**Hand-over after the visit to the wholesaler**

The customer supplies electricians who wire carports, sheds, garden posts and holiday parks in Australia and New Zealand. They want a weatherproof single power outlet with its own switch, for surface mounting outdoors. We expect 100,000 a year. Factory cost must stay under A$7.

What it has to do:
- Carry and switch 10 A at 250 V, 50 Hz.
- Take plugs to AS/NZS 3112. Pins are 6.35 × 1.6 mm. The two live pins sit 7.92 mm from the centre and lean 30°; earth sits 10.31 mm below the centre. Live pins are 17.35 mm long, earth 20 mm.
- Accept two 25 mm rigid conduits from below, or one cable entry through the wall behind. Unused entries must stay shut.
- Take four 2.5 mm² cores in each terminal, because they loop from outlet to outlet.
- Fit a 90 mm post: no more than 90 mm wide and 90 mm high. Stand no more than 85 mm off the wall.
- Be rated IP53, upright on a wall, with or without a plug in.

Use and abuse:
- Up to 0.5 kg of plug and cord hangs from it.
- Plugs go in with up to 60 N on the pins and get shoved with 100 N once home. The switch gets knocked with 100 N.
- The switch must work with 10 N or less, stay where it is put, and never rest half on, however slowly it is pressed.
- When off, at least 3 mm must separate the supply from the switched side. The same goes for live metal to earth.
- Plastics that carry live parts must be V-0.

The maker is a normal wiring-accessories firm. It has turning and milling, press tools and multi-slides, thermoplastic, thermoset and rubber moulding, welding, riveting and assembly lines. Platers, die casters, spring makers, circuit-board assemblers and fastener stockists are close by.

# The design

**What the rain and the plug ask for**

IP53 includes spray from up to 60° off vertical, with the slots empty or in use. Behind the socket's face I need 25 mm for the pins and their contacts, 11 for a terminal and 1.6 of plastic: about 38 mm of the 85 allowed.

A hinged flap is the first choice to weigh. To close over a plug it must leave room for plug and cord, and only about 45 mm remains. A straight plug about 40 mm long leaves nothing for the cord to bend in. A flap that shuts only on an empty socket fails the "plug in" case, and adds a door, hinge, spring and seal to a A$7 product.

A vertical face under a fixed brow is the second. The lowest slot ends 33.4 mm under the brow, so 60° spray needs a brow of 33.4 × tan 60° = 58 mm. With 38 mm behind the face that makes 96 mm.

So the face looks down by 40°, under a brow and between two cheeks. Rain up to 40° off vertical cannot strike it. More slanting spray can, at a glancing angle, but the slots rise inward at 40°, so water tends to run back out.

**Where the switch goes**

Beside the socket, a 58.6 mm recess, a 22.8 mm rocker well and three walls add up to 89 mm. That leaves nothing for draft or cover screws on a 90 mm post. Above the brow there is a free slope, leaning back 28°, which sheds water. The body becomes 75 × 80 mm, with a cover screw to each side of the rocker's lower end.

**A switch that cannot rest half on**

A contact pushed straight by the rocker stops wherever the finger stops. Instead, a sprung plunger in an inner toggle slides along a rocking contact and throws it over.

The rocker swings 16°. The plunger's nose is 17 mm behind the axle, so it moves 17 × sin 8° = 2.4 mm to each side. Its centre runs 1 mm behind the line on which the contact pivots, which leaves the contact no balance between its stops, 22° each way.

The spring is 0.5 mm wire, 3 mm outside, with 11 active coils: about 3.2 N/mm. Fitted at 10 mm from 12 free, it gives 6.4 N at rest. I estimate about 2.2 N between the silver-nickel tips.

The rocking contact is brass, 3.6 × 0.8 mm, so 10 A makes 3.5 A/mm². It hangs by two wings on crests of the active link. Both are silvered, because the current crosses there.

**Sealing a moving rocker**

The toggle has an 11 mm ball at its axle. An O-ring bears on the ball, which keeps its shape against the seal as it tilts. The rocker outside can then be a plain open shell that snaps onto the toggle's peg. Two toes on its skirt pivot on a step in line with the axle, and take the load when it is switched off.

**Holding the plug**

The face slants, so 0.5 kg pulls along the pins with 5 × sin 40° = 3.2 N. Each pin spreads two leaves of phosphor bronze, 7 × 0.6 mm. At an estimated 7 N a leaf and a friction of 0.18, six leaves hold 7.6 N. This takes a nearly closed clip, with about 0.3 mm between the leaves, and works them at an estimated 230 MPa.

The same clip serves all three pins. Earth makes first because its pin is 2.65 mm longer.

**Terminals**

Four stranded 2.5 mm² cores, each about 2 mm across, need a bore of 2.41 × 2 = 4.8 mm. The tunnel is 5 mm, in free-machining brass, with an M4 screw. One terminal serves all three poles.

**Mouldings that follow their pulls**

At 100,000 a year, moulding suits every plastic piece. Flame-retardant polycarbonate serves for the enclosure and the parts around live metal.

The slots and the 25 mm deep tongues behind them lie 40° off the cover's pull. In one piece with the cover they would need slanting cores, so the socket face is moulded along its slots and welded to a ledge in the cover. The insulating body is split for the same reason: the switch body draws straight back, the socket body along the pins. The cover then needs no slide. The back box needs one, for both conduit sockets.

The strip parts are stamped; the link, rocking contact and clips are formed on the multi-slide. Gasket and O-ring are silicone. The conduit plugs and screw caps are a thermoplastic elastomer, so their sealing rings strip from the mould.

**Joint and entries**

A tongue on the cover enters a groove all round the box. It squeezes the 4 mm gasket by 0.9 mm, or 22%. The cover's rim runs on behind the socket face, so the tongue is unbroken.

The conduit sockets open at 25.3 mm and taper to a stop. A ring in the back wall, thinned to 1.2 mm, marks the rear entry. Four fixing points and a drain are also left as thin skins to drill.

**Bought parts**

Captive M4 × 16 stainless screws and brass inserts, 2.9 mm thread-forming screws, M4 set screws, contact rivets, copper rivets and the O-ring. The spring is coiled to a drawing.

**Order of assembly**

1. Rivet the terminals to their strips, the tips to both contacts and the active clip to the link. Slide the rocking contact under the link's hooks.
2. Load the switch body, which shuts the hooks. Load neutral and earth into the socket body. Start all three terminal screws.
3. Weld the face into the cover. With the cover face down, add the greased O-ring, toggle, spring and plunger.
4. Screw on the switch body, then the socket body. Snap on the rocker.
5. Fit inserts, conduit plugs and gasket to the box. Screw on the cover and push in the caps.

**Check against the brief**

- Size: met. 75 wide, 80 high and about 75.5 deep, measured to the rocker's raised lower end when off; 90, 90 and 85 are allowed.
- Plug pattern: met. The slots lie 7.92 and 10.31 mm from the centre, the live two leaning 30°, and narrow to 1.9 × 6.7 mm for pins of 1.6 × 6.35. Clear depth is 25 − 0.6 − 1 = 23.4 mm, against a 20 mm pin.
- Entries: met. Two 25 mm sockets below, shut by plugs, and a 25.3 mm ring behind, shut by its skin.
- Terminals: met, with a 5 mm bore.
- Separation: met, against 3 mm. The open contact leaves about 5 mm. The tightest place is from the supply terminal to the link, √(1.9² + 2.8²) = 3.4 mm. Neutral to earth is about 4.3.
- V-0: met for every plastic that carries live parts.
- 10 A: section as above; heating and switching life to be tested.
- IP53: missed with no plug in, since the 5 also bars a 1 mm wire from live metal, and slots for 1.6 mm pins let one through. The live slots need a sprung shutter that only both pins together push aside; its room ahead of the clips and its cost must be worked out. Spray and dust are still to be tested. Spray between 40° and 60° reaches the open slots, and so can dust. Splashes from below can too, so nothing higher can be claimed.
- Switch force: to be tested. I estimate 8 N greased, but over 10 N once friction passes about 0.17.
- Never half on, and staying where it is put: to be tested. At a friction over 0.2 the rocker can stick just short of the flip, and a plunger of plain nylon can pass that once it runs dry. So the plunger is of PTFE-filled V-0 nylon, and the switch is to be tested with grease on the O-ring alone, for this and for the 10 N.
- Plug and cord of 0.5 kg: to be tested, estimated at 7.6 N against 3.2.
- 60 N and 100 N pushes: to be tested.
- Cost: not costed. Pieces, assembly and the shutter must be priced against the A$7 before release. Serving it are the missing flap, one slide in the box and none in the cover, and the clip and terminal used three times.

Two more points stay open. Only two screws close the cover, so where it bows most I expect about 0.6 mm of squeeze. If spray or dust gets in there, the cover's rim must be stiffened. The rocker's barbs are only 0.25 mm high, so that they strip from the mould; they hold by friction, and the rocker can be levered off. Their hold must be worked out and tried with the 100 N knocks, and the barbs made wider if the rocker comes loose.

To the buyer: the model that follows doesn't have the shutter yet. Its release waits until the shutter is drawn in and tested, the switch tested with its PTFE-filled plunger, and the whole priced against the A$7.

design.py (build123d, millimetres) builds the pieces and their assembly, and ends with product, the parts list, where each made piece names the folder of its shop programs. Its other words: bodies: what moves as one, the first standing still; joins: how the copies of a body hold; joints: a tree, each at 0 in the pose drawn; holds_by: the pair that keeps a setting, or hand, or load; stops: copies that meet at the end of a range; followers: pushed along until they touch; springs: their two ends; order: each copy with the way it comes from, and how far; show: about six seconds of the product at work; stands: false if it is held, hung or bolted down; mounted: what a wall, door or bench holds; set: formed after fitting; yearly: how many are made in a year; spec: the ratings, loads, sizes and flows of such a product. Part 1 of 2:

FILE: design.py
"""Single switched outdoor power point, 250 V 10 A, IP53."""
from functools import cache
from math import cos, radians, sin, tan

from build123d import *


# Enclosure; the joint of box and cover is the plane y = 0
WIDTH, HEIGHT, DEPTH, CORNER = 75, 80, 40, 6
WALL, BOX_WALL, RIM_WALL, BACK_WALL, RIB, PLAY = 2, 4.2, 2.9, 2.5, 1.6, 0.2
DRAFT, BOX_DRAFT, RIB_DRAFT = 1, 2, 0.5
LAND, GROOVE_W, GROOVE_DEEP, TONGUE_H = 1.1, 2, 4.3, 1.2  # the cover's tongue enters a groove all round the box's rim
GASKET_W, GASKET_H, GASKET_TIP = 2.1, 4, 0.4  # its flanks grip the groove, and the tongue squeezes it by 0.9
ENTRY_D, ENTRY_X, ENTRY_Y = 25.3, 16.5, 23  # tapered sockets for 25 mm plain conduit and its fittings, to AS/NZS 2053
SOCKET_L, SOCKET_D, STOP_D, STOP_T = 12, 28.8, 22, 1.8
PLUG_D, PLUG_HEAD, PLUG_PROUD = 27.5, 1.3, 0.3
PLUG_L, PLUG_SKIRT, PLUG_FLOOR, PLUG_RING = 8, 1.2, 1.8, 5.5
PLINTH_H = PLUG_HEAD + SOCKET_L + STOP_T
RING, SQUEEZE = 0.7, 0.2  # the sealing rings on the soft plugs and caps: radius, and squeeze a side
REAR_ENTRY_Z, DRAIN, SKIN = 58, 3, 1.2
FIXING_D, FIXING_PITCH, FIXING_Z, FOOT_D, FOOT_H = 4.5, (52, 42), 45, 10, 1  # for wall screws with sealing washers
SCREW_X, SCREW_Z, CAP_D, CAP_EDGE = 24, 41.5, 8.6, 0.4
SCREW_WELL, SCREW_SEAT, CAP_SEAT, SCREW_HOLE, KEEPER_D, KEEPER_T = 7.3, 9, 21, 4.5, 3.7, 2.5
SCREW_L, SCREW_THREAD, SCREW_WAIST = 16, 6, 2.8  # captive screw to DIN 7964
POST_D, POST_CORE, POST_WEB, INSERT_D, INSERT_L = 11, 6.6, 9.5, 5.6, 8  # the insert's 6.3 knurl melts into this hole
SCREWS = [(side * SCREW_X, SCREW_Z) for side in (-1, 1)]
PLINTH = Pos(0, ENTRY_Y, ENTRY_Y * tan(radians(BOX_DRAFT)) - PLUG_PROUD)
ENTRIES = [PLINTH * Pos(side * ENTRY_X, 0) for side in (-1, 1)]
PLUGS = [place * Pos(0, 0, PLUG_RING) * Rot(BOX_DRAFT, 0, 0) * Pos(0, 0, -PLUG_RING) for place in ENTRIES]  # heads lie true to the wall

# Cover; points of the side view are (y, z)
LOWER_ARC = [(-3, -2), (-24.3, 18.9), (-34.2, 35.5)]
UPPER_ARC = [LOWER_ARC[-1], (-23, 61), (-7.5, 82)]
NOSE_R, BEVEL, BLEND = 7, 3.2, 1
RECESS_HALF, RECESS_R, RECESS_TOP = 29.3, 2.5, 19.6
RECESS = (RECESS_HALF, 35, RECESS_TOP)
SCALLOP_R, SCALLOP_TOP = 27, 20.8
DECK_TILT, DECK_LOW = 28, 24.3
DECK_LEAN = DECK_TILT + 2 * DRAFT  # the lower walls of deck and well drain forward
DECK = Pos(0, -18.7, 58.5) * Rot(90 - DECK_TILT, 0, 0)  # under the middle of the rocker
CAP_TOP = Pos(0, 0, (DECK.position.Z - SCREW_Z) * tan(radians(DECK_TILT)) - DECK.position.Y - CAP_SEAT) * Rot(-DECK_TILT, 0, 0)  # flush
WELL_DEEP, PIVOT_DEEP, FACE_LEDGE, WINDOW_TOP = 5, 4, 3, 14.5

# Socket face; pins 6.35 x 1.6 to AS/NZS 3112
FACE_TILT, FACE_EDGE, FACE_LOW, FACE_T = 40, 3, 22, 2.5
FACE = Pos(0, -FACE_EDGE, 0) * Rot(90 + FACE_TILT, 0, 0) * Pos(0, FACE_LOW)  # middle of the socket
MOUTH_LEANS, SEAT_LEANS = (15, 0, 60), (DRAFT, 0, FACE_TILT + 2 * DRAFT)  # cheeks and brow, before and beside the face
FACE_GAP, SILL_Z, FACE_RIB_AT, FACE_RIB_H = 0.15, LAND + PLAY, -19.1, 7.5
GATE_POCKET, GATE_W, GATE_LIP = 0.5, 5, 1  # the gate's scar lies in a pocket under the face's right edge
LIVE_R, EARTH_R, PIN_LEAN = 7.92, 10.31, 30
ACTIVE, NEUTRAL = (Rot(0, 0, side * PIN_LEAN) * Pos(side * LIVE_R, 0) for side in (-1, 1))
EARTH = Pos(0, -EARTH_R)
SLOT_W, SLOT_L, SLOT_LEAD = 2.2, 7, 1.1
GUIDE_DEEP = 8  # here the slots have narrowed to 1.9
RING_R, RING_DROP, DISC_R, DISH, RELIEF = 20.3, 4.4, 7, 0.6, 0.3
PANEL_AT, PANEL_W, PANEL_H, RELIEF_SLOPE = (20.5, 14.5), 13, 4.6, 40

# Rocker; the lower end is pressed, which is on
ROCKER_W, ROCKER_L, ROCKER_R, ROCKER_WALL = 22, 35, 2.5, 1.7
CROWN, CROWN_R, GRIP_W, GRIP_H = 8.4, 75, 16.5, 0.6
ARROW_HALF, ARROW_TIP, ARROW_BASE, GRIP_PITCH, GRIP_BOW, GRIP_T = 7.8, 15.3, 11.2, 5.5, 1.2, 1.8
SWING = 16
WELL = (ROCKER_W / 2 + 0.4, ROCKER_L / 2 + 3.5, ROCKER_L / 2 + 2.1)
SKIRT_RISE = (ROCKER_L / 2 * sin(radians(SWING)) + PIVOT_DEEP - WELL_DEEP) / cos(radians(SWING)) + WELL_DEEP - PIVOT_DEEP
SKIRT = Plane((0, -ROCKER_L / 2, -WELL_DEEP), (1, 0, 0), (0, -SKIRT_RISE, ROCKER_L))  # each end stops on the well's floor

# Switch: a sprung plunger in the toggle slides along the rocking contact, tips it over and presses the tips shut
PIVOT = (DECK * Pos(0, 0, -PIVOT_DEEP)).position
TOGGLE = Pos(PIVOT) * Rot(90 + SWING / 2, 0, 0)
BALL_D, AXLE_D, AXLE_L = 11, 3, 14.4
SEAL_BORE, SEAL_CORD, SEAL_AT, SEAL_SEAT = 8, 1.5, 3.7, 4.2  # the ball squeezes the O-ring 18% into the corner of its bore
TOWER_W, TOWER_H, TOWER_TOP, STEM_HOLE = 17.4, 14.6, 6, 8.6
STEM_W, STEM_T, STEM_L, PEG_L, PEG_IN, PEG_EDGE = 5.2, 4.2, 7.6, 4.2, 2.7, 0.3
CRANK = DECK_TILT + SWING / 2
PEG = Pos(0, 0, STEM_L) * Rot(-CRANK, 0, 0) * Pos(0, 0, PEG_L)  # the stem's end stands square to the rocker
PEG_SEAT = DECK.inverse() * TOGGLE * PEG
JAW_W, JAW_T, JAW_RIB = 3.2, 1.2, 1.1  # the rocker's two ribbed jaws hug the peg and turn it
CLAW_W, CLAW_T, CLAW_L, CLAW_AT = 2.6, 1.1, 5.5, -0.7  # its two claws snap into notches in the peg's sides
BARB, BARB_AT, BARB_LEAD, BARB_BACK = 0.25, 4.4, 0.6, 0.1  # the barbs strip from the core pin, and lock on the peg by friction
TOE_R, TOE_LEANS, STEP_L = 0.7, (15, -45), 1.2  # switching off, two toes on its skirt pivot on a step in the well, in line with the axle
LEVER_D, LEVER_W, LEVER_L, PLUNGER_D, TIP_R, REACH = 6.4, 5.4, 14.5, 3.2, 1.2, 17
SPRING_SEAT, SPRING_D, SPRING_L, SPRING_FREE, SPRING_WIRE = 3.5, 3, 10, 12, 0.5
PLUNGER_L = REACH + SPRING_SEAT - SPRING_L
BRASS, BRONZE, PUNCH_R = 0.8, 0.6, 0.3
CONTACT_D, CONTACT_H, CONTACT_DOME, CONTACT_SHANK = 3.5, 1.1, 6, 2

# The contact hangs by two wings on the link's crests. The centre of the plunger's nose runs NOSE_DROP behind the crests,
# so the contact has no balance between its stops: it stays shut past dead centre and then flies over
ROCK, CREST_R, NOSE_DROP = 22, 0.4, 1
BLADE_W, BLADE_TAIL, BLADE_KNEE, ARM, BLADE_EYE, WING_W, EAR_X, WING_X = 3.6, 5, 4.6, 5.2, 3, 2.4, 3.3, 5.55
TRACK, WING = -NOSE_DROP - TIP_R - BRASS / 2, CREST_R + BRASS / 2
THROW = REACH * sin(radians(SWING / 2))
FULCRUM_Y = PIVOT.Y + REACH * cos(radians(SWING / 2)) - NOSE_DROP / cos(radians(ROCK)) - THROW * tan(radians(ROCK))
FULCRUM = Pos(0, FULCRUM_Y, PIVOT.Z)
BLADE = FULCRUM * Rot(90 - ROCK, 0, 0)
BLADE_ARM = Pos(0, BLADE_KNEE, TRACK) * Rot(ROCK, 0, 0)  # lies flat over the fixed contact when on
BLADE_END = (BLADE_ARM * Pos(0, ARM + BLADE_EYE)).position
BLADE_LINE = [(-BLADE_TAIL, TRACK), (BLADE_KNEE, TRACK), (BLADE_END.Y, BLADE_END.Z)]
WING_LINE = [(-WING_X, WING), (-EAR_X, WING), (-EAR_X, TRACK), (EAR_X, TRACK), (EAR_X, WING), (WING_X, WING)]
MOVING_TIP = BLADE * BLADE_ARM * Pos(0, ARM, -BRASS / 2) * Rot(180, 0, 0)
FLOOR_Y, TIP_Z = MOVING_TIP.position.Y + 2 * CONTACT_H + BRONZE, MOVING_TIP.position.Z
FIXED = Pos(0, FLOOR_Y, TIP_Z) * Rot(90, 0, 0)
FIXED_W, FIXED_L, FIXED_END, FIXED_TAIL, FIXED_R = 7, 8, 3.5, 6, 1
SUPPLY = FIXED * Pos(-FIXED_L, 0) * Rot(0, 0, -90)
WELL_BACK = Plane(DECK).offset(-WELL_DEEP - WALL)
STRUT_L = FLOOR_Y - Axis((0, 0, TIP_Z), (0, 1, 0)).intersect(WELL_BACK.offset(WALL / 2)).Y - BRONZE - 0.1

# The link ends in a yoke, whose base stops the contact's tail when off. Each cheek has a crest, and a hook over the wing
HEEL_Y = (FULCRUM * Rot(90 + ROCK, 0, 0) * Pos(0, -BLADE_TAIL, TRACK - BRASS / 2)).position.Y + BRASS / 2
CHEEK_X, CHEEK_LOW, CHEEK_HIGH, CREST_SLOPE, HOOK_AT, HOOK_T, HOOK_TIP = 4.9, -3, 1.7, 32, 1.8, 1.3, 0.6
HOOK_R = 1.2  # the hook's throat follows the wing's corner, and keeps the contact from sliding down
APEX = CREST_R / cos(radians(CREST_SLOPE))
VALLEY = APEX - CHEEK_HIGH * tan(radians(CREST_SLOPE))
CHEEK = [(CHEEK_HIGH, VALLEY, PUNCH_R), (0, APEX, CREST_R), (-CHEEK_HIGH, VALLEY, PUNCH_R), (-CHEEK_HIGH, HOOK_AT, HOOK_R),
         (HOOK_TIP, HOOK_AT, PUNCH_R), (HOOK_TIP, HOOK_AT + HOOK_T, PUNCH_R), (CHEEK_LOW, HOOK_AT + HOOK_T, PUNCH_R)]  # up, forward, radius
YOKE_LINE = [(-CHEEK_X, FULCRUM_Y - HOOK_AT - HOOK_T), (-CHEEK_X, HEEL_Y), (CHEEK_X, HEEL_Y), (CHEEK_X, FULCRUM_Y - HOOK_AT - HOOK_T)]
LINK_W, EYE_R, JOG, YOKE_GRIP = 5.6, 2, (27.6, 35), 0.08

# Clips that the 1.6 pins spread, tunnel terminals for four 2.5 mm2 cores, and the two bodies
CLIP_DEEP, CLIP_W, CLIP_BASE, CLIP_GAP, CLIP_THROAT, FLARE, FLARE_ANGLE = 25, 7, 8.1, 0.3, 13.8, 2.8, 30
BEND_BACK = 0.1  # what the bend's radius takes off the throat
THROAT = Vector((CLIP_GAP + BRONZE) / 2 - BEND_BACK, CLIP_THROAT)  # 11.5 behind the plug, past the 9 mm sleeve of its live pins
LEAF = [Vector(CLIP_BASE / 2, BRONZE / 2), THROAT, THROAT + Vector(0, FLARE).rotate(Axis.Z, -FLARE_ANGLE)]
CLIP_LINE = [(-v.X, v.Y) for v in LEAF[::-1]] + [(v.X, v.Y) for v in LEAF]
TERMINAL_W, TERMINAL_T, TERMINAL_L, TERMINAL_R, TUNNEL_D, TUNNEL_L, TUNNEL_OFF = 8, 10, 11, 0.5, 5, 8, 1
RIVET_D, RIVET_HOLE, RIVET_HEAD, DRILL_POINT = 2.5, 2.6, 3.8, 0.6
CLAMP_D, CLAMP_L, CLAMP_AT, CLAMP_SLOT, SHROUD = 4, 8, 6.5, 4.4, 10.5
SEATS = [pin * Pos(0, 0, -CLIP_DEEP) for pin in (ACTIVE, NEUTRAL, EARTH)]
CLIPS = [FACE * seat for seat in SEATS]
TERMINALS = [SUPPLY, *CLIPS[1:]]
CLAMP = Pos(0, -SHROUD, -CLAMP_AT) * Rot(90, 0, 0)  # backed out until the tunnel is clear, the screw ends flush with its shroud
TUBE_W, TUBE_H, TUBE_R, TUBE_TOP, RIVET_ROOM, WEB_L, WEB_X, WEB_D, LID_T = 11.8, 13.8, 3, 11, 1.8, 4.6, 4.8, 3.4, 2.6
FLANGE_W, FLANGE_DEEP, EARS_W, EARS_H, EARS_AT, SPINE, SPINE_L = 30, 14.5, 48, 9, -2, 12.8, 16.5
BOSS_D, PILOT_D, PILOT_L, CLEAR_D, CUP_D, CUP_BORE, CUP_Y, CUP_LEAD = 6.2, 2.6, 12, 3.2, 9.8, 6.8, -5, 3
HOUSING_W, HOUSING_TOP, HOUSING_Y, CHAMBER_W = 33, TIP_Z + 8, -11, 2 * (WING_X + PLAY)
FACE_BOSSES = [(side * 19.5, EARS_AT) for side in (-1, 1)]
COVER_BOSSES = [(side * 20.5, 57) for side in (-1, 1)]
BODY_SCREWS = [Pos(x, CUP_Y + WALL, z) * Rot(-90, 0, 0) for x, z in COVER_BOSSES]
BODY_SCREWS += [FACE * Pos(*at, -FLANGE_DEEP - WALL) * Rot(180, 0, 0) for at in FACE_BOSSES]
SLANT = FACE * Pos(0, SPINE - RIB, 0) * Rot(-90, 0, 0)  # the switch body's underside, along which the socket body slides

# Middle line of the link from the active clip to the yoke
EYE, KNEE = ((FACE * Pos(0, v, -CLIP_DEEP - BRASS / 2)).position for v in (ACTIVE.position.Y - RIVET_HEAD, SPINE + BRASS / 2))
LINK_LINE = [(EYE.Y, EYE.Z), (KNEE.Y, KNEE.Z), (HEEL_Y, KNEE.Z + (HEEL_Y - KNEE.Y) * tan(radians(FACE_TILT))),
             (HEEL_Y, PIVOT.Z + CHEEK_HIGH)]

UP = (Align.CENTER, Align.CENTER, Align.MIN)
DOWN = (Align.CENTER, Align.CENTER, Align.MAX)
CUT = Mode.SUBTRACT


def front(y):
    """The plane at y, seen from the front."""
    return Plane.XZ.offset(-y)


def outline(inset=0):
    with BuildSketch(mode=Mode.PRIVATE) as s:
        with Locations((0, HEIGHT / 2)):
            RectangleRounded(WIDTH - 2 * inset, HEIGHT - 2 * inset, CORNER - inset)
    return s.sketch


def turned(*points):
    """A body of revolution about z through (radius, z) points."""
    with BuildPart(mode=Mode.PRIVATE) as p:
        with BuildSketch(Plane.XZ):
            Polygon(*points, align=None)
        revolve(axis=Axis.Z)
    return p.part


def tray(place, deep, edges, leans, r, grow=0, top=9):
    """A recess under a place. Its side, lower and upper edges lean outward by leans; grow adds a wall all round."""
    with BuildPart(mode=Mode.PRIVATE) as p:
        for z in (-deep - grow, top):
            half, low, high = (e + z * tan(radians(a)) + grow / cos(radians(a)) for e, a in zip(edges, leans))
            with BuildSketch(Plane(place).offset(z)):
                with Locations((0, (high - low) / 2)):
                    RectangleRounded(2 * half, low + high, r + grow)
        loft(ruled=True)
    return p.part


def boss(length):
    """A boss for a 2.9 thread-forming screw, from its free end."""
    r, lean = PILOT_D / 2, tan(radians(DRAFT))
    return turned((r, 0), (BOSS_D / 2, 0), (BOSS_D / 2 + length * lean, length), (0, length), (0, PILOT_L), (r - 0.12, PILOT_L))


def face_seat(gap=0):
    return tray(FACE, FACE_T, [edge - gap for edge in RECESS], SEAT_LEANS, RECESS_R, top=0)


def scallop(gap=0):
    """Room for a round plug under the brow."""
    with BuildPart(mode=Mode.PRIVATE) as p:
        for z in (-FACE_T, 5):
            with BuildSketch(FACE * Pos(0, SCALLOP_TOP - SCALLOP_R + z * tan(radians(FACE_TILT + DRAFT)), z)):
                Circle(SCALLOP_R - gap)
        loft(ruled=True)
    return p.part


def prism(y, inset, length, taper):
    """The enclosure's outline, set in and drawn back from y."""
    with BuildPart(mode=Mode.PRIVATE) as p:
        with BuildSketch(front(y)):
            add(outline(inset))
        extrude(amount=-length, taper=taper)
    return p.part


@cache
def box_room():
    with BuildPart(mode=Mode.PRIVATE) as p:
        add(prism(0, BOX_WALL, DEPTH - BACK_WALL, RIB_DRAFT))
        fillet(p.edges().group_by(Axis.Y)[-1], 1)
        # the conduit sockets stand half in a plinth
        with BuildSketch(PLINTH * Pos(0, 0, PLINTH_H) * Rot(DRAFT, 0, 0)):
            with GridLocations(2 * ENTRY_X, 0, 2, 1):
                Circle(SOCKET_D / 2)
            with Locations((0, -WALL / 2)):
                Rectangle(WIDTH, DEPTH, align=UP[1:])
        extrude(amount=PLINTH_H, dir=(0, 0, -1), mode=CUT)
    return p.part


def plinth_hollow():
    """Cores the plinth out from behind, and thins it to the drain's skin at floor level; this floor falls to the wall."""
    with BuildPart(mode=Mode.PRIVATE) as p:
        with BuildSketch(PLINTH * Pos(0, 0, PLINTH_H - WALL) * Rot(DRAFT, 0, 0)):
            with Locations((0, WALL / 2)):
                Rectangle(WIDTH, DEPTH, align=UP[1:])
            with GridLocations(2 * ENTRY_X, 0, 2, 1):
                Circle(SOCKET_D / 2, mode=CUT)
            with Locations((0, SKIN - WALL / 2)):
                Rectangle(DRAIN, WALL, align=UP[1:])
        extrude(amount=PLINTH_H, dir=(0, 0, -1))
        add(prism(ENTRY_Y - WALL, BOX_WALL + PLAY, DEPTH, -RIB_DRAFT), mode=Mode.INTERSECT)
    return p.part


def fixing_points():
    with BuildPart(mode=Mode.PRIVATE) as p:
        with BuildSketch(front(DEPTH + FOOT_H - SKIN)), Locations((0, FIXING_Z)), GridLocations(*FIXING_PITCH, 2, 2):
            Circle(FIXING_D / 2)
        extrude(amount=BACK_WALL + FOOT_H)
    return p.part


def make_back_box():
    with BuildPart() as p:
        add(prism(0, 0, DEPTH, BOX_DRAFT))
        add(prism(0, LAND, GROOVE_DEEP, DRAFT), mode=CUT)
        add(prism(0, LAND + GROOVE_W, GROOVE_DEEP, -DRAFT))
        add([box_room(), plinth_hollow()], mode=CUT)
        # posts for the inserts, tied to the sides and cored from behind
        with BuildSketch(front(0)), Locations(*SCREWS):
            Circle(POST_D / 2)
        extrude(amount=1 - DEPTH, taper=-DRAFT)
        with BuildSketch(front(GROOVE_DEEP + 1)), Locations((0, SCREW_Z)), GridLocations(2 * SCREW_X + 15, 0, 2, 1):
            Rectangle(6, RIB)
        extrude(amount=GROOVE_DEEP + 2 - DEPTH, taper=-RIB_DRAFT)
        with BuildSketch(front(0)), Locations(*SCREWS):
            Circle(INSERT_D / 2)
        extrude(amount=-POST_WEB, mode=CUT)
        with BuildSketch(front(POST_WEB + WALL)), Locations(*SCREWS):
            Circle(POST_CORE / 2)
        extrude(amount=-DEPTH, taper=-DRAFT, mode=CUT)
        # each entry: a socket, a shoulder that stops the conduit, and a recess for the plug's head
        r, stop = ENTRY_D / 2, PLUG_HEAD + SOCKET_L
        entry = turned((0, 0), (r, 0), (r - stop * tan(radians(RIB_DRAFT)), stop), (STOP_D / 2, stop), (STOP_D / 2, PLINTH_H + 1), (0, PLINTH_H + 1))
        add([place * entry for place in ENTRIES], mode=CUT)
        with BuildSketch(*[place * Pos(0, 0, PLUG_HEAD) for place in PLUGS]):
            Circle(PLUG_D / 2 + PLAY)
        extrude(amount=PLUG_HEAD, dir=(0, 0, -1), mode=CUT)
        # five feet hold the box off the wall, so that the drain runs free
        with BuildSketch(front(DEPTH)):
            with Locations((0, FIXING_Z)), GridLocations(*FIXING_PITCH, 2, 2):
                Circle(FOOT_D / 2)
            with Locations((0, HEIGHT / 2)):
                Circle(FOOT_D / 2 - 1)
        extrude(amount=-FOOT_H)
        # fixing points, rear entry and drain stay shut by a skin until the installer drills them
        add(fixing_points(), mode=CUT)
        with BuildSketch(front(DEPTH)), Locations((0, REAR_ENTRY_Z)):
            Circle(ENTRY_D / 2)
            Circle(ENTRY_D / 2 - 1.5, mode=CUT)
        extrude(amount=BACK_WALL - SKIN, mode=CUT)
    return p.part

@cache
def cover_form(wall=0):
    """The cover as a solid, or with a wall the room inside it."""
    deck = tray(DECK, 0, (RECESS_HALF, DECK_LOW + wall / 2, HEIGHT / 2), (3, DECK_LEAN, 0), RECESS_R, wall)
    with BuildPart(mode=Mode.PRIVATE) as p:
        with BuildSketch(Plane.YZ) as side:
            with BuildLine():
                ThreePointArc(*LOWER_ARC)
                ThreePointArc(*UPPER_ARC)
                Polyline(UPPER_ARC[-1], (20, 112), (20, -18), LOWER_ARC[0])
            make_face()
            fillet(side.vertices().sort_by(Axis.X)[0], NOSE_R)
            if wall:
                offset(amount=-wall, kind=Kind.INTERSECTION)
        extrude(amount=WIDTH / 2 - wall, both=True)
        chamfer(p.edges().filter_by(Plane.YZ), BEVEL - 0.6 * wall)
        fillet(p.edges().filter_by(Plane.YZ).filter_by_position(Axis.X, 1 + wall - WIDTH / 2, WIDTH / 2 - wall - 1), 2 * BLEND)
        with BuildSketch(front(0)):
            add(outline(RIM_WALL * wall / WALL))
        extrude(amount=DEPTH, taper=DRAFT, mode=Mode.INTERSECT)
        if wall:
            add([deck, tray(FACE, FACE_T, RECESS, SEAT_LEANS, RECESS_R, wall + 0.4)], mode=CUT)
        else:
            flanks = p.faces().filter_by(lambda f: abs(f.normal_at().Y) < 0.05)
            crown = p.faces().filter_by(lambda f: f.normal_at().Y < -0.05)
            fillet(set(flanks.edges()) & set(crown.edges()), BLEND)
            add([deck, face_seat(), tray(FACE, 0, RECESS, MOUTH_LEANS, RECESS_R)], mode=CUT)
            crown = p.faces().filter_by(GeomType.CYLINDER).filter_by(lambda f: f.normal_at().Y < -0.3 and f.area > 50)
            fillet(crown.edges().filter_by(GeomType.BSPLINE).filter_by_position(Axis.X, -RECESS_HALF - 2, RECESS_HALF + 2), BLEND / 2)
        add(tray(DECK, WELL_DEEP, WELL, (DRAFT, DECK_LEAN, 0), ROCKER_R, wall), mode=CUT)
    return p.part

def cover_window():
    """The opening behind the socket face, which leaves a ledge for it on all four sides."""
    with BuildPart(mode=Mode.PRIVATE) as p:
        with BuildSketch(Plane(FACE).offset(-FACE_T)):
            with Locations((0, WINDOW_TOP)):
                RectangleRounded(2 * (RECESS_HALF - FACE_LEDGE), 2 * FACE_LOW, RECESS_R, align=DOWN[1:])
        extrude(amount=-WALL - 1, taper=-5)
        with BuildSketch(front(0)):
            add(outline(RIM_WALL))
        extrude(amount=DEPTH, taper=DRAFT, mode=Mode.INTERSECT)
    return p.part


def toggle_seat():
    """The bore for ball and O-ring, and the slots for the toggle's axle."""
    with BuildPart(mode=Mode.PRIVATE) as p:
        with BuildSketch(front(PIVOT.Y - SEAL_SEAT)), Locations((0, PIVOT.Z)):
            Circle(BALL_D / 2 + 0.05)
        extrude(amount=-13, taper=-DRAFT)
        with BuildSketch(front(PIVOT.Y)), Locations((0, PIVOT.Z)):
            Rectangle(AXLE_L + 2 * PLAY, AXLE_D + PLAY)
        extrude(amount=-7, taper=-DRAFT)
        with Locations(PIVOT):
            Cylinder((AXLE_D + PLAY) / 2, AXLE_L + 2 * PLAY, rotation=(0, 90, 0))
    return p.part


def make_cover():
    with BuildPart() as room:
        add(cover_form(WALL))
        with BuildSketch(front(0)), Locations(*SCREWS):
            Circle(POST_D / 2 + PLAY)
        extrude(amount=DEPTH, taper=-DRAFT, mode=CUT)
        add([front(CUP_Y) * Pos(at) * boss(17) for at in COVER_BOSSES], mode=CUT)
    with BuildPart() as p:
        add(cover_form())
        # the tower lifts the seal clear of the well's floor
        with BuildSketch(front(PIVOT.Y - TOWER_TOP)), Locations((0, PIVOT.Z)):
            SlotOverall(TOWER_W, TOWER_H)
        extrude(amount=-2 * TOWER_TOP, taper=-DRAFT)
        # the step for the rocker's toes
        with BuildSketch(front(PIVOT.Y - STEP_L)), Locations((0, PIVOT.Z - TOE_R)):
            Rectangle(2 * WELL[0] + WALL, WELL_DEEP, align=DOWN[1:])
        extrude(amount=-2 * STEP_L, taper=-RIB_DRAFT)
        add([room.part, cover_window(), scallop(), toggle_seat()], mode=CUT)
        # the rim runs on behind the socket face as a sill, so that the tongue is unbroken
        with Locations((0, 0, SILL_Z)):
            Box(2 * (RECESS_HALF - FACE_T * tan(radians(DRAFT))), WALL, WALL, align=DOWN, mode=CUT)
        with BuildSketch(front(0)):
            add(outline(SILL_Z))
            add(outline(RIM_WALL), mode=CUT)
        extrude(amount=-TONGUE_H)
        # a strut holds the fixed contact and its terminal down
        with BuildSketch(SUPPLY * Pos(0, WALL - FIXED_TAIL, BRONZE + 0.1)):
            Rectangle(3.4, WALL)
        extrude(amount=STRUT_L, taper=-RIB_DRAFT)
        with BuildSketch(front(PIVOT.Y)), Locations((0, PIVOT.Z)):
            Circle(STEM_HOLE / 2)
        extrude(amount=TOWER_TOP, mode=CUT)
        # each screw's well: a chamber for its thread, a lip through which it is first screwed and which then keeps it,
        # the head's seat and the cap's shoulder
        lip, r, lean = SCREW_SEAT - KEEPER_T, SCREW_WELL / 2, tan(radians(RIB_DRAFT))
        well = turned((0, 0), (SCREW_HOLE / 2 + lip * lean, 0), (SCREW_HOLE / 2, lip), (KEEPER_D / 2, lip), (KEEPER_D / 2, SCREW_SEAT),
                      (r, SCREW_SEAT), (r + (CAP_SEAT - SCREW_SEAT) * lean, CAP_SEAT), (CAP_D / 2, CAP_SEAT),
                      (CAP_D / 2 + 14 * lean, CAP_SEAT + 14), (0, CAP_SEAT + 14))
        add([front(0) * Pos(at) * well for at in SCREWS], mode=CUT)
    return p.part


def make_socket_face():
    with BuildPart() as plate:
        add(scallop(FACE_GAP))
        split(bisect_by=Plane(FACE), keep=Keep.BOTTOM)
        add(face_seat(FACE_GAP))
        with BuildSketch(front(0)):
            add(outline())
        extrude(amount=DEPTH, taper=DRAFT, mode=Mode.INTERSECT)
    with BuildPart() as p:
        add(FACE.inverse() * plate.part)
        with BuildSketch():
            with Locations((0, -RING_DROP)):
                Circle(RING_R)
            Rectangle(WIDTH, 2 * FACE_LOW - 1, mode=Mode.INTERSECT)
        extrude(amount=RELIEF, taper=RELIEF_SLOPE)
        with BuildSketch(), Locations(PANEL_AT):
            RectangleRounded(PANEL_W, PANEL_H, 0.7)
        extrude(amount=-RELIEF, taper=RELIEF_SLOPE, mode=CUT)
        with BuildSketch(EARTH * Plane.XZ.location):
            with BuildLine():
                TangentArc((0, -DISH), (DISC_R - RELIEF, 0), tangent=(1, 0))
                Polyline((DISC_R - RELIEF, 0), (DISC_R, RELIEF), (0, RELIEF), (0, -DISH))
            make_face()
        revolve(axis=Axis(EARTH), mode=CUT)
        # cheeks, backed by the pocket's walls, guide each pin to its clip
        with BuildSketch(Plane.XY.offset(-FACE_T)), Locations(ACTIVE, NEUTRAL, EARTH):
            Rectangle(SLOT_W + 2 * RIB, SLOT_L - 0.6)
            Rectangle(TERMINAL_W + PLAY, RIB)
        extrude(amount=FACE_T - GUIDE_DEEP, taper=RIB_DRAFT)
        with BuildSketch(Plane.XY.offset(RELIEF)), Locations(ACTIVE, NEUTRAL, EARTH):
            Rectangle(SLOT_W, SLOT_L)
        extrude(amount=-GUIDE_DEEP - 2 * RELIEF, taper=DRAFT, mode=CUT)
        with BuildSketch(Plane.XY.offset(RELIEF)), Locations(ACTIVE, NEUTRAL):
            Rectangle(SLOT_W + 2 * SLOT_LEAD, SLOT_L + 2 * SLOT_LEAD)
        extrude(amount=-SLOT_LEAD - 0.2, taper=45, mode=CUT)
        with Locations((RECESS_HALF - FACE_GAP, 0, -GATE_LIP)):
            Box(2 * GATE_POCKET, GATE_W, FACE_T, align=DOWN, mode=CUT)
        # a rib keeps the lower edge straight on the gasket
        with BuildSketch(Plane.XY.offset(-FACE_T)), Locations((0, FACE_RIB_AT)):
            Rectangle(2 * (RECESS_HALF - FACE_LEDGE - 1), RIB)
        extrude(amount=-FACE_RIB_H, taper=DRAFT)
        # tongues that hold the link and the two terminals down, and bosses for the body
        with BuildSketch(Plane.XY.offset(-CLIP_DEEP)):
            with Locations((ACTIVE.position.X, TUBE_TOP - 0.8)):
                Rectangle(LINK_W - 0.4, WALL)
            with Locations(NEUTRAL, EARTH), Locations((0, -CLIP_W / 2 - 0.4)):
                Rectangle(LINK_W, WALL, align=DOWN[1:])
        extrude(amount=CLIP_DEEP - FACE_T, taper=-RIB_DRAFT)
        with Locations(*[(*at, -FLANGE_DEEP) for at in FACE_BOSSES]):
            add(boss(FLANGE_DEEP - WALL))
    return p.part


def rocker_form(wall=0, lift=0):
    with BuildPart(mode=Mode.PRIVATE) as p:
        with BuildSketch(Plane.XY.offset(-WELL_DEEP - 1)):
            RectangleRounded(ROCKER_W - 2 * wall, ROCKER_L - 2 * wall, ROCKER_R - wall)
        extrude(amount=18, taper=DRAFT)
        with Locations((0, 0, CROWN - CROWN_R)):
            Cylinder(CROWN_R - wall + lift, 2 * ROCKER_W, rotation=(0, 90, 0), mode=Mode.INTERSECT)
    return p.part


def peg_clip():
    """The rocker's claws and jaws, from the seat of the peg's end."""
    side, flank, root = STEM_W / 2, STEM_T / 2 + JAW_T, ROCKER_WALL / 2
    with BuildPart(mode=Mode.PRIVATE) as p:
        with BuildSketch(Plane.XY.offset(-CLAW_L)), Locations((0, CLAW_AT)):
            Rectangle(STEM_W + 2 * CLAW_T, CLAW_W)
        extrude(amount=CLAW_L + root, taper=-RIB_DRAFT)
        with Locations((0, 0, -PEG_IN)):
            Box(JAW_W, 2 * flank, PEG_IN + root, align=UP)
        with BuildSketch(Plane.YZ.offset(JAW_W / 2)):
            Polygon((flank, -PEG_IN), (flank + PEG_IN + root, root), (-flank - PEG_IN - root, root), (-flank, -PEG_IN), align=None)
        mirror(extrude(amount=-JAW_RIB), about=Plane.YZ)
        with BuildSketch(Plane.XZ) as room:
            Polygon((0, 0), (0, -CLAW_L), (side, -CLAW_L), (side - BARB, BARB_LEAD - CLAW_L), (side - BARB, -BARB_AT - BARB_BACK),
                    (side, -BARB_AT), (side, 0), align=None)
            fillet(room.vertices().sort_by_distance((side, 0))[0], PEG_EDGE)
            mirror(about=Plane.YZ)
        extrude(amount=STEM_T / 2, both=True, mode=CUT)
    return p.part


def make_rocker():
    half = GRIP_W / 2
    with BuildPart() as grips:
        with BuildSketch(Plane.XY.offset(4)):
            with BuildLine():
                Polyline((-ARROW_HALF, -ARROW_BASE), (0, -ARROW_TIP), (ARROW_HALF, -ARROW_BASE))
                SagittaArc((ARROW_HALF, -ARROW_BASE), (-ARROW_HALF, -ARROW_BASE), GRIP_BOW)
            make_face()
            offset(amount=GRIP_H)
            SlotArc(Edge.make_three_point_arc((-half, -GRIP_PITCH), (0, -GRIP_PITCH - GRIP_BOW), (half, -GRIP_PITCH)), GRIP_T)
            mirror(about=Plane.XZ)
            SlotCenterToCenter(GRIP_W, GRIP_T)
        extrude(amount=CROWN)
        add(rocker_form(lift=GRIP_H), mode=Mode.INTERSECT)
    with BuildPart() as toes:
        with BuildSketch(Plane.YZ.offset(ROCKER_W / 2 - PLAY)):
            with Locations((0, -PIVOT_DEEP)):
                Polygon((0, 0), *[Vector(0, PIVOT_DEEP).rotate(Axis.Z, lean) for lean in TOE_LEANS[::-1]], align=None)
            offset(amount=TOE_R)
        extrude(amount=PLAY - ROCKER_WALL)
        mirror(about=Plane.YZ)
    with BuildPart() as p:
        add(rocker_form())
        fillet(p.faces().sort_by(Axis.Z)[-1].edges(), 0.7)
        add(grips.part)
        add(rocker_form(ROCKER_WALL), mode=CUT)
        add(PEG_SEAT * peg_clip())
        split(bisect_by=SKIRT)
        add(toes.part)
    return p.part


def make_toggle():
    with BuildPart() as p:
        Sphere(BALL_D / 2, rotation=(0, 0, 90))
        Cylinder(AXLE_D / 2, AXLE_L, rotation=(0, 90, 0))
        with BuildSketch(Plane.YZ):
            add(strip([(0, 0), (0, STEM_L), (PEG.position.Y, PEG.position.Z)], STEM_T, 1))
        extrude(amount=STEM_W / 2, both=True)
        chamfer(p.faces().sort_by(Axis.Z)[-1].edges(), PEG_EDGE)
        # notches for the rocker's barbs
        with BuildSketch(PEG * Pos(0, CLAW_AT) * Plane.XZ.location):
            side, floor = STEM_W / 2, STEM_W / 2 - 2 * BARB
            Polygon((side, -BARB_AT), (floor, -BARB_AT - 2 * BARB_BACK), (floor, -CLAW_L), (side, -CLAW_L - PLAY), align=None)
            mirror(about=Plane.YZ)
        extrude(amount=CLAW_W / 2 + PLAY, both=True, mode=CUT)
        with BuildSketch():
            SlotOverall(LEVER_D, LEVER_W, rotation=90)
        extrude(amount=-LEVER_L)
        with Locations((0, 0, SPRING_SEAT)):
            Cone(PLUNGER_D / 2 + 0.15, PLUNGER_D / 2, LEVER_L + SPRING_SEAT, align=DOWN, mode=CUT)
    return p.part


def make_plunger():
    with BuildPart() as p:
        with BuildSketch(Plane.XZ):
            with BuildLine():
                CenterArc((0, 0), TIP_R, -90, 90)
                Polyline((TIP_R, 0), (PLUNGER_D / 2, 1.5), (PLUNGER_D / 2, PLUNGER_L), (0, PLUNGER_L), (0, -TIP_R))
            make_face()
        revolve(axis=Axis.Z)
    return p.part


def pocket(length, reach):
    """A pocket from length behind a terminal's shoulder to reach in front of it."""
    with BuildPart(mode=Mode.PRIVATE) as p:
        with BuildSketch(Plane.XY.offset(-length)), Locations((0, -TUNNEL_OFF)):
            RectangleRounded(TERMINAL_W + PLAY, TERMINAL_T + PLAY, TERMINAL_R)
        extrude(amount=length + reach, taper=-RIB_DRAFT)
    return p.part


def tube(length, shrouded=False):
    """The outside of a pocket, from z = 0. Two ribs shroud a terminal's screw."""
    with BuildPart(mode=Mode.PRIVATE) as p:
        with BuildSketch():
            with Locations((0, -TUNNEL_OFF)):
                RectangleRounded(TUBE_W, TUBE_H, TUBE_R)
            if shrouded:
                with Locations((0, -SHROUD - PLAY)), GridLocations(CLAMP_SLOT + RIB + PLAY, 0, 2, 1):
                    Rectangle(RIB + PLAY, 4.2, align=UP[1:])
        extrude(amount=length, taper=RIB_DRAFT)
    return p.part


@cache
def socket_pockets():
    """Room for the three clips, two terminals and the link."""
    with BuildPart(mode=Mode.PRIVATE) as p:
        for place, length in zip(SEATS, (BRASS, TERMINAL_L, TERMINAL_L)):
            add(place * pocket(length, CLIP_DEEP))
        with BuildSketch(Pos(ACTIVE.position) * Pos(0, -RIVET_HEAD - PLAY, -CLIP_DEEP - BRASS)):
            Rectangle(LINK_W + PLAY, TUBE_H, align=UP[1:])
        extrude(amount=CLIP_DEEP, taper=-RIB_DRAFT)
        with Locations(SEATS[0]):
            Cylinder(RIVET_HEAD / 2 + 0.3, BRASS + 1.2, align=DOWN)
    return p.part


def terminal_ports():
    """The wire hole behind a terminal, and the slot for its screw."""
    r = CLAMP_SLOT / 2
    with BuildPart(mode=Mode.PRIVATE) as p:
        with BuildSketch(Plane.XZ.offset(TERMINAL_T / 2 + TUNNEL_OFF - PLAY)), Locations((0, -CLAMP_AT)):
            Circle(r)
            Polygon((r, 0), (-r, 0), (-r - 0.1, -7), (r + 0.1, -7), align=None)
        extrude(amount=2.2)
        with Locations((0, 0, -TERMINAL_L)):
            Cone(TUNNEL_D / 2 + 0.7, TUNNEL_D / 2 + PLAY, RIB, align=DOWN)
    return p.part


def make_switch_body():
    prong, seat = PIVOT.Y + AXLE_D / 2 + PLAY, HEEL_Y + BRASS / 2
    yoke = (0, PIVOT.Z + (CHEEK_LOW + CHEEK_HIGH) / 2)
    with BuildPart() as p:
        # a housing that shuts the switch off from the wiring space, up to the back of the rocker's well
        with BuildSketch(front(FLOOR_Y + WALL)), Locations((0, HOUSING_TOP)):
            RectangleRounded(HOUSING_W, HEIGHT / 2, TUBE_R, align=DOWN[1:])
        extrude(amount=FLOOR_Y + WALL - HOUSING_Y, taper=RIB_DRAFT)
        with BuildSketch(front(FLOOR_Y)), Locations((0, HOUSING_TOP - WALL)):
            RectangleRounded(HOUSING_W - 2 * WALL, HEIGHT / 2, TUBE_R - WALL, align=DOWN[1:])
        extrude(amount=FLOOR_Y - HOUSING_Y, taper=-RIB_DRAFT, mode=CUT)
        split(bisect_by=WELL_BACK.offset(-2 * PLAY), keep=Keep.BOTTOM)
        # prongs behind the toggle's axle; between them, ribs grip the yoke and shut its hooks
        with BuildSketch(front(FLOOR_Y)), Locations(yoke):
            Rectangle(AXLE_L + 2 * PLAY, CHEEK_HIGH - CHEEK_LOW + 2 * RIB)
        extrude(amount=FLOOR_Y - FULCRUM_Y + HOOK_AT, taper=RIB_DRAFT)
        with BuildSketch(front(prong)), Locations((0, PIVOT.Z)):
            Rectangle(AXLE_L, AXLE_D - 0.8)
        with BuildSketch(front(FULCRUM_Y - HOOK_AT)), Locations(yoke):
            Rectangle(AXLE_L + PLAY, CHEEK_HIGH - CHEEK_LOW + RIB)
        loft(ruled=True)
        for y, width in ((seat, 2 * CHEEK_X + BRASS - YOKE_GRIP), (FULCRUM_Y + 1, CHAMBER_W)):
            with BuildSketch(front(y)), Locations(yoke):
                Rectangle(width, CHEEK_HIGH - CHEEK_LOW - YOKE_GRIP)
            extrude(amount=y - FULCRUM_Y + HOOK_AT, mode=CUT)
        with BuildSketch(front(seat)), Locations(yoke):
            Rectangle(2 * CHEEK_X - BRASS - PLAY, 10)
        extrude(amount=seat - FULCRUM_Y + HOOK_AT, taper=-RIB_DRAFT, mode=CUT)
        with BuildSketch(front(FULCRUM_Y - HOOK_AT)), Locations(yoke):
            Rectangle(CHAMBER_W, 10)
        extrude(amount=FULCRUM_Y - HOOK_AT - prong, taper=-RIB_DRAFT, mode=CUT)
        # the slanting lower wall carries the link
        with Locations(FACE * Pos(0, SPINE, -CLIP_DEEP - 2 * BRASS)):
            Box(HOUSING_W - WALL, WALL, SPINE_L, align=(Align.CENTER, Align.MAX, Align.MAX))
        split(bisect_by=Plane(SLANT))
        # the supply terminal's pocket
        with BuildSketch(front(FLOOR_Y)), Locations((-HOUSING_W / 2, TIP_Z)):
            RectangleRounded(7, TUBE_W - WALL, 1)
        extrude(amount=-WALL)
        add(SUPPLY * Pos(0, 0, -WALL) * tube(WALL - TERMINAL_L - RIB, shrouded=True))
        add([SUPPLY * pocket(TERMINAL_L, 0), SUPPLY * terminal_ports()], mode=CUT)
        with Locations(FIXED):
            Cylinder(CONTACT_D / 2, 0.7, align=DOWN, mode=CUT)
        # screw cups, which find the cover's bosses before the spring presses
        cup, lean = FLOOR_Y + WALL - CUP_Y, tan(radians(DRAFT))
        for at in COVER_BOSSES:
            place = front(FLOOR_Y + WALL) * Pos(at)
            add(place * turned((0, 0), (CUP_D / 2, 0), (CUP_D / 2 - cup * lean, cup + CUP_LEAD), (0, cup + CUP_LEAD)))
            add(place * turned((0, 0), (CUP_BORE / 2, 0), (CUP_BORE / 2 - cup * lean, cup - WALL), (CLEAR_D / 2, cup - WALL), (CLEAR_D / 2, cup),
                               (BOSS_D / 2 + 0.1, cup), (BOSS_D / 2 + 0.4, cup + CUP_LEAD), (0, cup + CUP_LEAD)), mode=CUT)
    return p.part

def make_socket_body():
    flange, rear = Plane.XY.offset(-FLANGE_DEEP), FLANGE_DEEP - CLIP_DEEP - RIB
    with BuildPart() as p:
        with BuildSketch(flange):
            with Locations((0, EARS_AT)):
                RectangleRounded(EARS_W, EARS_H, 4)
            Rectangle(FLANGE_W, 2 * TUBE_TOP)
        extrude(amount=-WALL)
        # a tube for each pin; cheeks flank the link's channel, and webs tie the three tubes together
        for pin, length in ((ACTIVE, RIVET_ROOM), (NEUTRAL, TERMINAL_L), (EARTH, TERMINAL_L)):
            with Locations(flange * pin):
                add([tube(FLANGE_DEEP - FACE_T), tube(rear - length, shrouded=pin != ACTIVE)])
        for amount in (FLANGE_DEEP - FACE_T, rear - RIVET_ROOM):
            with BuildSketch(flange):
                with Locations((ACTIVE.position.X, TUBE_TOP)):
                    Rectangle(LINK_W + 2 * WALL, WEB_L, align=DOWN[1:])
                with Locations((0, LIVE_R / 2 + 1)):
                    Rectangle(WALL, WEB_L)
            extrude(amount=amount, taper=RIB_DRAFT)
        # a wall runs back under the switch body's, and shuts the switch's chamber from below
        with BuildSketch(flange), Locations((0, TUBE_TOP)):
            Rectangle(FLANGE_W, LID_T, align=DOWN[1:])
        extrude(amount=rear - RIVET_ROOM, taper=RIB_DRAFT)
        for amount in (FLANGE_DEEP - FACE_T, rear - TERMINAL_L):
            with BuildSketch(flange), Locations((0, -WEB_L)), GridLocations(2 * WEB_X, 0, 2, 1):
                Circle(WEB_D / 2)
            extrude(amount=amount, taper=RIB_DRAFT)
        add(socket_pockets(), mode=CUT)
        add([place * terminal_ports() for place in SEATS[1:]], mode=CUT)
        with Locations(*[(*at, -FLANGE_DEEP) for at in FACE_BOSSES]):
            Cylinder(CLEAR_D / 2, WALL, align=DOWN, mode=CUT)
    return p.part


def strip(points, t, r):
    """The section of a strip t thick, bent with inside radius r along a middle line."""
    with BuildSketch(mode=Mode.PRIVATE) as s:
        with BuildLine():
            FilletPolyline(*points, radius=r + t / 2)
        trace(line_width=t)
    return s.sketch


def make_pin_contact():
    with BuildPart() as p:
        with BuildSketch(Plane.XZ):
            add(strip(CLIP_LINE, BRONZE, 2 * BRONZE))
        extrude(amount=CLIP_W / 2, both=True)
        Cylinder(RIVET_HOLE / 2, 2, mode=CUT)
    return p.part

def yoke():
    with BuildPart(mode=Mode.PRIVATE) as p:
        with BuildSketch(Plane.XY.offset(PIVOT.Z + CHEEK_LOW)):
            add(strip(YOKE_LINE, BRASS, BRASS))
        extrude(amount=CHEEK_HIGH - CHEEK_LOW)
        with BuildSketch(Plane(FULCRUM.position, (0, 0, 1), (1, 0, 0))) as cheek:
            Polygon((CHEEK_HIGH, -10), *[corner[:2] for corner in CHEEK], (CHEEK_LOW, -10), align=None)
            for up, forward, r in CHEEK:
                fillet(cheek.vertices().sort_by_distance((up, forward))[0], r)
        extrude(amount=CHEEK_X + BRASS, both=True, mode=Mode.INTERSECT)
    return p.part


def make_active_link():
    x = ACTIVE.position.X
    middle = [(x, -20), (x, -JOG[0]), (0, -JOG[1]), (0, -50)]
    with BuildPart() as p:
        with BuildSketch(Plane.YZ):
            add(strip(LINK_LINE, BRASS, BRASS))
        extrude(amount=12, both=True)
        with BuildSketch(FACE * Plane.XZ.location):
            Polygon(*[(u - LINK_W / 2, w) for u, w in middle], *[(u + LINK_W / 2, w) for u, w in middle[::-1]], align=None)
        extrude(amount=30, both=True, mode=Mode.INTERSECT)
        fillet(p.edges().filter_by(Axis(FACE)).sort_by(Axis.Z)[:2], EYE_R)
        with Locations(CLIPS[0]):
            Cylinder(RIVET_HOLE / 2, 3, mode=CUT)
        add(yoke())
    return p.part


def make_rocking_contact():
    with BuildPart() as p:
        with BuildSketch(Plane.YZ):
            add(strip(BLADE_LINE, BRASS, BRASS))
        extrude(amount=BLADE_W / 2, both=True)
        with BuildSketch(Plane.XZ):
            add(strip(WING_LINE, BRASS, BRASS))
        extrude(amount=WING_W / 2, both=True)
        with BuildSketch(BLADE_ARM * Pos(0, ARM)):
            RectangleRounded(2 * BLADE_EYE, 2 * BLADE_EYE, BRASS)
        extrude(amount=BRASS / 2, both=True)
        with Locations(BLADE_ARM * Pos(0, ARM)):
            Cylinder(CONTACT_SHANK / 2, BRASS, mode=CUT)
    return p.part


def make_fixed_contact():
    with BuildPart() as p:
        with BuildSketch():
            with Locations((FIXED_END, 0)):
                RectangleRounded(FIXED_END + FIXED_L + FIXED_TAIL, FIXED_W, FIXED_R, align=(Align.MAX, Align.CENTER))
            Circle(CONTACT_SHANK / 2, mode=CUT)
            with Locations((-FIXED_L, 0)):
                Circle(RIVET_HOLE / 2, mode=CUT)
        extrude(amount=BRONZE)
    return p.part


def make_terminal():
    r = TUNNEL_D / 2
    with BuildPart() as p:
        with BuildSketch(), Locations((0, -TUNNEL_OFF)):
            RectangleRounded(TERMINAL_W, TERMINAL_T, TERMINAL_R)
        extrude(amount=-TERMINAL_L)
        add(Pos(0, 0, -TERMINAL_L) * turned((0, 0), (r, 0), (r, TUNNEL_L), (0, TUNNEL_L + DRILL_POINT * r)), mode=CUT)
        Cylinder(RIVET_HOLE / 2, TERMINAL_L, align=DOWN, mode=CUT)
        with Locations((0, 0, -CLAMP_AT)):
            Cylinder(CLAMP_D / 2, TERMINAL_T, rotation=(90, 0, 0), align=UP, mode=CUT)
    return p.part


def make_conduit_plug():
    r = ENTRY_D / 2 - 0.25
    with BuildPart() as p:
        add(turned((0, 0), (PLUG_D / 2, 0), (PLUG_D / 2, PLUG_HEAD), (r, PLUG_HEAD), (r - 0.15, PLUG_L), (r - PLUG_SKIRT - 0.1, PLUG_L),
                   (r - PLUG_SKIRT - 0.2, PLUG_FLOOR), (0, PLUG_FLOOR)))
        fillet(p.edges().group_by(Axis.Z)[0], 0.6)
        # only a ring on the thin skirt seals in the socket, so a thumb pushes the plug out from inside
        with Locations((0, 0, PLUG_RING)):
            Torus(ENTRY_D / 2 - PLUG_RING * tan(radians(RIB_DRAFT)) + SQUEEZE - RING, RING)
    return p.part


def cap_hollow():
    with BuildPart(mode=Mode.PRIVATE) as p:
        Cone(CAP_D / 2 - 1.5, CAP_D / 2 - RIB, 10, align=UP)
        split(bisect_by=Plane(CAP_TOP).offset(-WALL), keep=Keep.BOTTOM)
    return p.part


def make_screw_cap():
    r = CAP_D / 2 - 0.05
    with BuildPart() as p:
        add(turned((0, 0), (r - 0.1, 0), (r, 1), (r, 10), (0, 10)))
        split(bisect_by=Plane(CAP_TOP), keep=Keep.BOTTOM)
        fillet(p.faces().sort_by(Axis.Z)[-1].edges(), CAP_EDGE)
        add(cap_hollow(), mode=CUT)
        with Locations((0, 0, 2)):
            Torus(CAP_D / 2 + SQUEEZE - RING, RING)
        # a screwdriver turns the cap until its slanting top stands out of the deck, to be pulled
        with Locations(CAP_TOP.position):
            Box(4.5, 1, 2, mode=CUT)
    return p.part


def make_gasket():
    with BuildPart() as p:
        with BuildSketch(Plane.YZ), Locations((LAND + GROOVE_W / 2, 0)):
            tip, w, h = GASKET_TIP / 2, GASKET_W / 2, GASKET_H / 2
            Polygon((w, 0), (tip, h), (-tip, h), (-w, 0), (-tip, -h), (tip, -h), align=None)
        sweep(path=outline(LAND + GROOVE_W / 2).wire())
    return p.part


def make_screw(d, length, head_d, head_h, point=0.4):
    with BuildPart() as p:
        add(turned((0, -length), (max(d / 2 - point, 0.3), -length), (d / 2, point - length), (d / 2, 0), (head_d / 2, 0),
                   (head_d / 2, head_h), (0, head_h)))
        fillet(p.edges().group_by(Axis.Z)[-1], head_h / 2)
        with Locations((0, 0, head_h)), PolarLocations(0, 2, angular_range=180):
            Box(d, d / 5, head_h, mode=CUT)
    return p.part


def make_cover_screw():
    neck, r = SCREW_L - SCREW_THREAD, SCREW_WAIST / 2
    with BuildPart() as p:
        add(make_screw(4, SCREW_L, 7, 2.6))
        add(turned((r, 0), (3, 0), (3, -neck), (r, -neck)), mode=CUT)
    return p.part


def make_terminal_screw():
    r = CLAMP_D / 2
    with BuildPart() as p:
        add(turned((0, 0), (r, 0), (r, 0.7 - CLAMP_L), (r - 0.7, -CLAMP_L), (0, -CLAMP_L)))
        Box(CLAMP_D, 0.8, 1.4, align=DOWN, mode=CUT)
    return p.part


def make_insert():
    return turned((2, 0), (INSERT_D / 2, 0), (INSERT_D / 2, -INSERT_L), (2, -INSERT_L))


def make_spring():
    r = SPRING_D / 2
    return turned((r - SPRING_WIRE, 0), (r, 0), (r, SPRING_L), (r - SPRING_WIRE, SPRING_L))


def make_o_ring():
    with BuildPart() as p:
        Torus((SEAL_BORE + SEAL_CORD) / 2, SEAL_CORD / 2)
    return p.part


def make_link_rivet():
    r, head, grip = RIVET_D / 2, RIVET_HEAD / 2, BRONZE + BRASS
    return turned((0, 1), (head, 1), (head, 0), (r, 0), (r, -grip), (head, -grip), (head, -grip - 1), (0, -grip - 1))


def make_terminal_rivet():
    """Its countersunk head lies in the drill's point, at the end of the tunnel."""
    r, head, end = RIVET_D / 2, RIVET_HEAD / 2, TUNNEL_L - TERMINAL_L
    return turned((0, BRONZE + 1), (head, BRONZE + 1), (head, BRONZE), (r, BRONZE), (r, end + DRILL_POINT * (TUNNEL_D / 2 - r)),
                  (TUNNEL_D / 2 - 0.3, end + DRILL_POINT * 0.3), (TUNNEL_D / 2 - 0.3, end), (0, end))


def make_contact_tip(grip):
    r = CONTACT_SHANK / 2
    with BuildPart() as p:
        add(turned((0, 2), (CONTACT_D / 2, 2), (CONTACT_D / 2, 0), (r, 0), (r, -grip), (1.5, -grip), (1.5, -grip - 0.5), (0, -grip - 0.5)))
        with Locations((0, 0, CONTACT_H - CONTACT_DOME)):
            Sphere(CONTACT_DOME, mode=Mode.INTERSECT)
    return p.part


if __name__ == "__main__":
    plug, cap, insert, clip, terminal = make_conduit_plug(), make_screw_cap(), make_insert(), make_pin_contact(), make_terminal()
    cover_screw, terminal_screw, body_screw = make_cover_screw(), make_terminal_screw(), make_screw(2.9, 13, 5.5, 2.4, 2.3)
    rivet = make_terminal_rivet()
    assembly = Compound(children=[
        Location() * make_back_box(),  # Back box-1
        Location() * make_cover(),  # Cover-1
        FACE * make_socket_face(),  # Socket face-1
        DECK * make_rocker(),  # Rocker-1
        *[place * plug for place in PLUGS],  # Conduit plug
        *[front(-CAP_SEAT) * Pos(at) * cap for at in SCREWS],  # Screw cap
        *[front(-SCREW_SEAT) * Pos(at) * cover_screw for at in SCREWS],  # Cover screw
        *[front(0) * Pos(at) * insert for at in SCREWS],  # Insert
        front((TONGUE_H + GROOVE_DEEP) / 2) * make_gasket(),  # Gasket-1
        TOGGLE * make_toggle(),  # Toggle-1
        Pos(PIVOT) * front(-SEAL_AT).location * make_o_ring(),  # O-ring-1
        TOGGLE * Pos(0, 0, SPRING_SEAT - SPRING_L) * make_spring(),  # Spring-1
        TOGGLE * Pos(0, 0, -REACH) * make_plunger(),  # Plunger-1
        Location() * make_switch_body(),  # Switch body-1
        FACE * make_socket_body(),  # Socket body-1
        *[place * body_screw for place in BODY_SCREWS],  # Body screw
        *[place * clip for place in CLIPS],  # Pin contact
        *[place * terminal for place in TERMINALS],  # Terminal
        *[place * rivet for place in TERMINALS],  # Terminal rivet
        *[place * CLAMP * terminal_screw for place in TERMINALS],  # Terminal screw
        Location() * make_active_link(),  # Active link-1
        CLIPS[0] * Pos(0, 0, BRONZE) * make_link_rivet(),  # Link rivet-1
        BLADE * make_rocking_contact(),  # Rocking contact-1
        FIXED * make_fixed_contact(),  # Fixed contact-1
        MOVING_TIP * make_contact_tip(BRASS),  # Moving tip-1
        FIXED * Pos(0, 0, BRONZE) * make_contact_tip(BRONZE),  # Fixed tip-1
    ])

FORWARD, BACK = [0, -1, 0], [0, 1, 0]
OUT, ALONG_STEM = Plane(FACE).z_dir, Plane(TOGGLE).z_dir
SCREW_WAYS = [Plane(place * CLAMP).z_dir for place in TERMINALS]
product = {
    "name": "Single switched outdoor power point, 10 A, IP53",
    "yearly": 100000,
    "pieces": {
        "Back box": {"folder": "box", "material": "PC V0", "finish": "black plastic"},
        "Cover": {"folder": "cover", "material": "PC V0", "finish": "black plastic"},
        "Socket face": {"folder": "socket_face", "material": "PC V0", "finish": "matt black plastic"},
        "Rocker": {"folder": "rocker", "material": "PC V0", "finish": "black plastic"},
        "Conduit plug": {"folder": "conduit_plug", "material": "TPE", "finish": "black plastic"},  # a hard grade, 45 Shore D
        "Screw cap": {"folder": "screw_cap", "material": "TPE", "finish": "black plastic"},
        "Gasket": {"folder": "gasket", "material": "silicone", "finish": "black rubber"},  # 40 Shore A
        "Toggle": {"folder": "toggle", "material": "PC V0", "finish": "black plastic"},
        "Plunger": {"folder": "plunger", "material": "PA6 V0", "finish": "white plastic"},  # a grade filled with PTFE, to slide dry
        "Spring": {"folder": "spring", "material": "stainless steel 304", "finish": "stainless steel"},
        "Switch body": {"folder": "switch_body", "material": "PC V0", "finish": "black plastic"},
        "Socket body": {"folder": "socket_body", "material": "PC V0", "finish": "black plastic"},
        "Pin contact": {"folder": "clip", "material": "phosphor bronze", "finish": "bronze"},
        "Terminal": {"folder": "terminal", "material": "brass C360", "finish": "brass",
                     "threads": [{"male": False, "d": CLAMP_D, "pitch": 0.7, "from": [0, -TERMINAL_T / 2 - TUNNEL_OFF, -CLAMP_AT],
                                  "to": [0, -TUNNEL_D / 2, -CLAMP_AT]}]},
        "Active link": {"folder": "link", "material": "brass C260", "finish": "silver"},
        "Rocking contact": {"folder": "blade", "material": "brass C260", "finish": "silver"},
        "Fixed contact": {"folder": "fixed_contact", "material": "brass C260", "finish": "brass"},
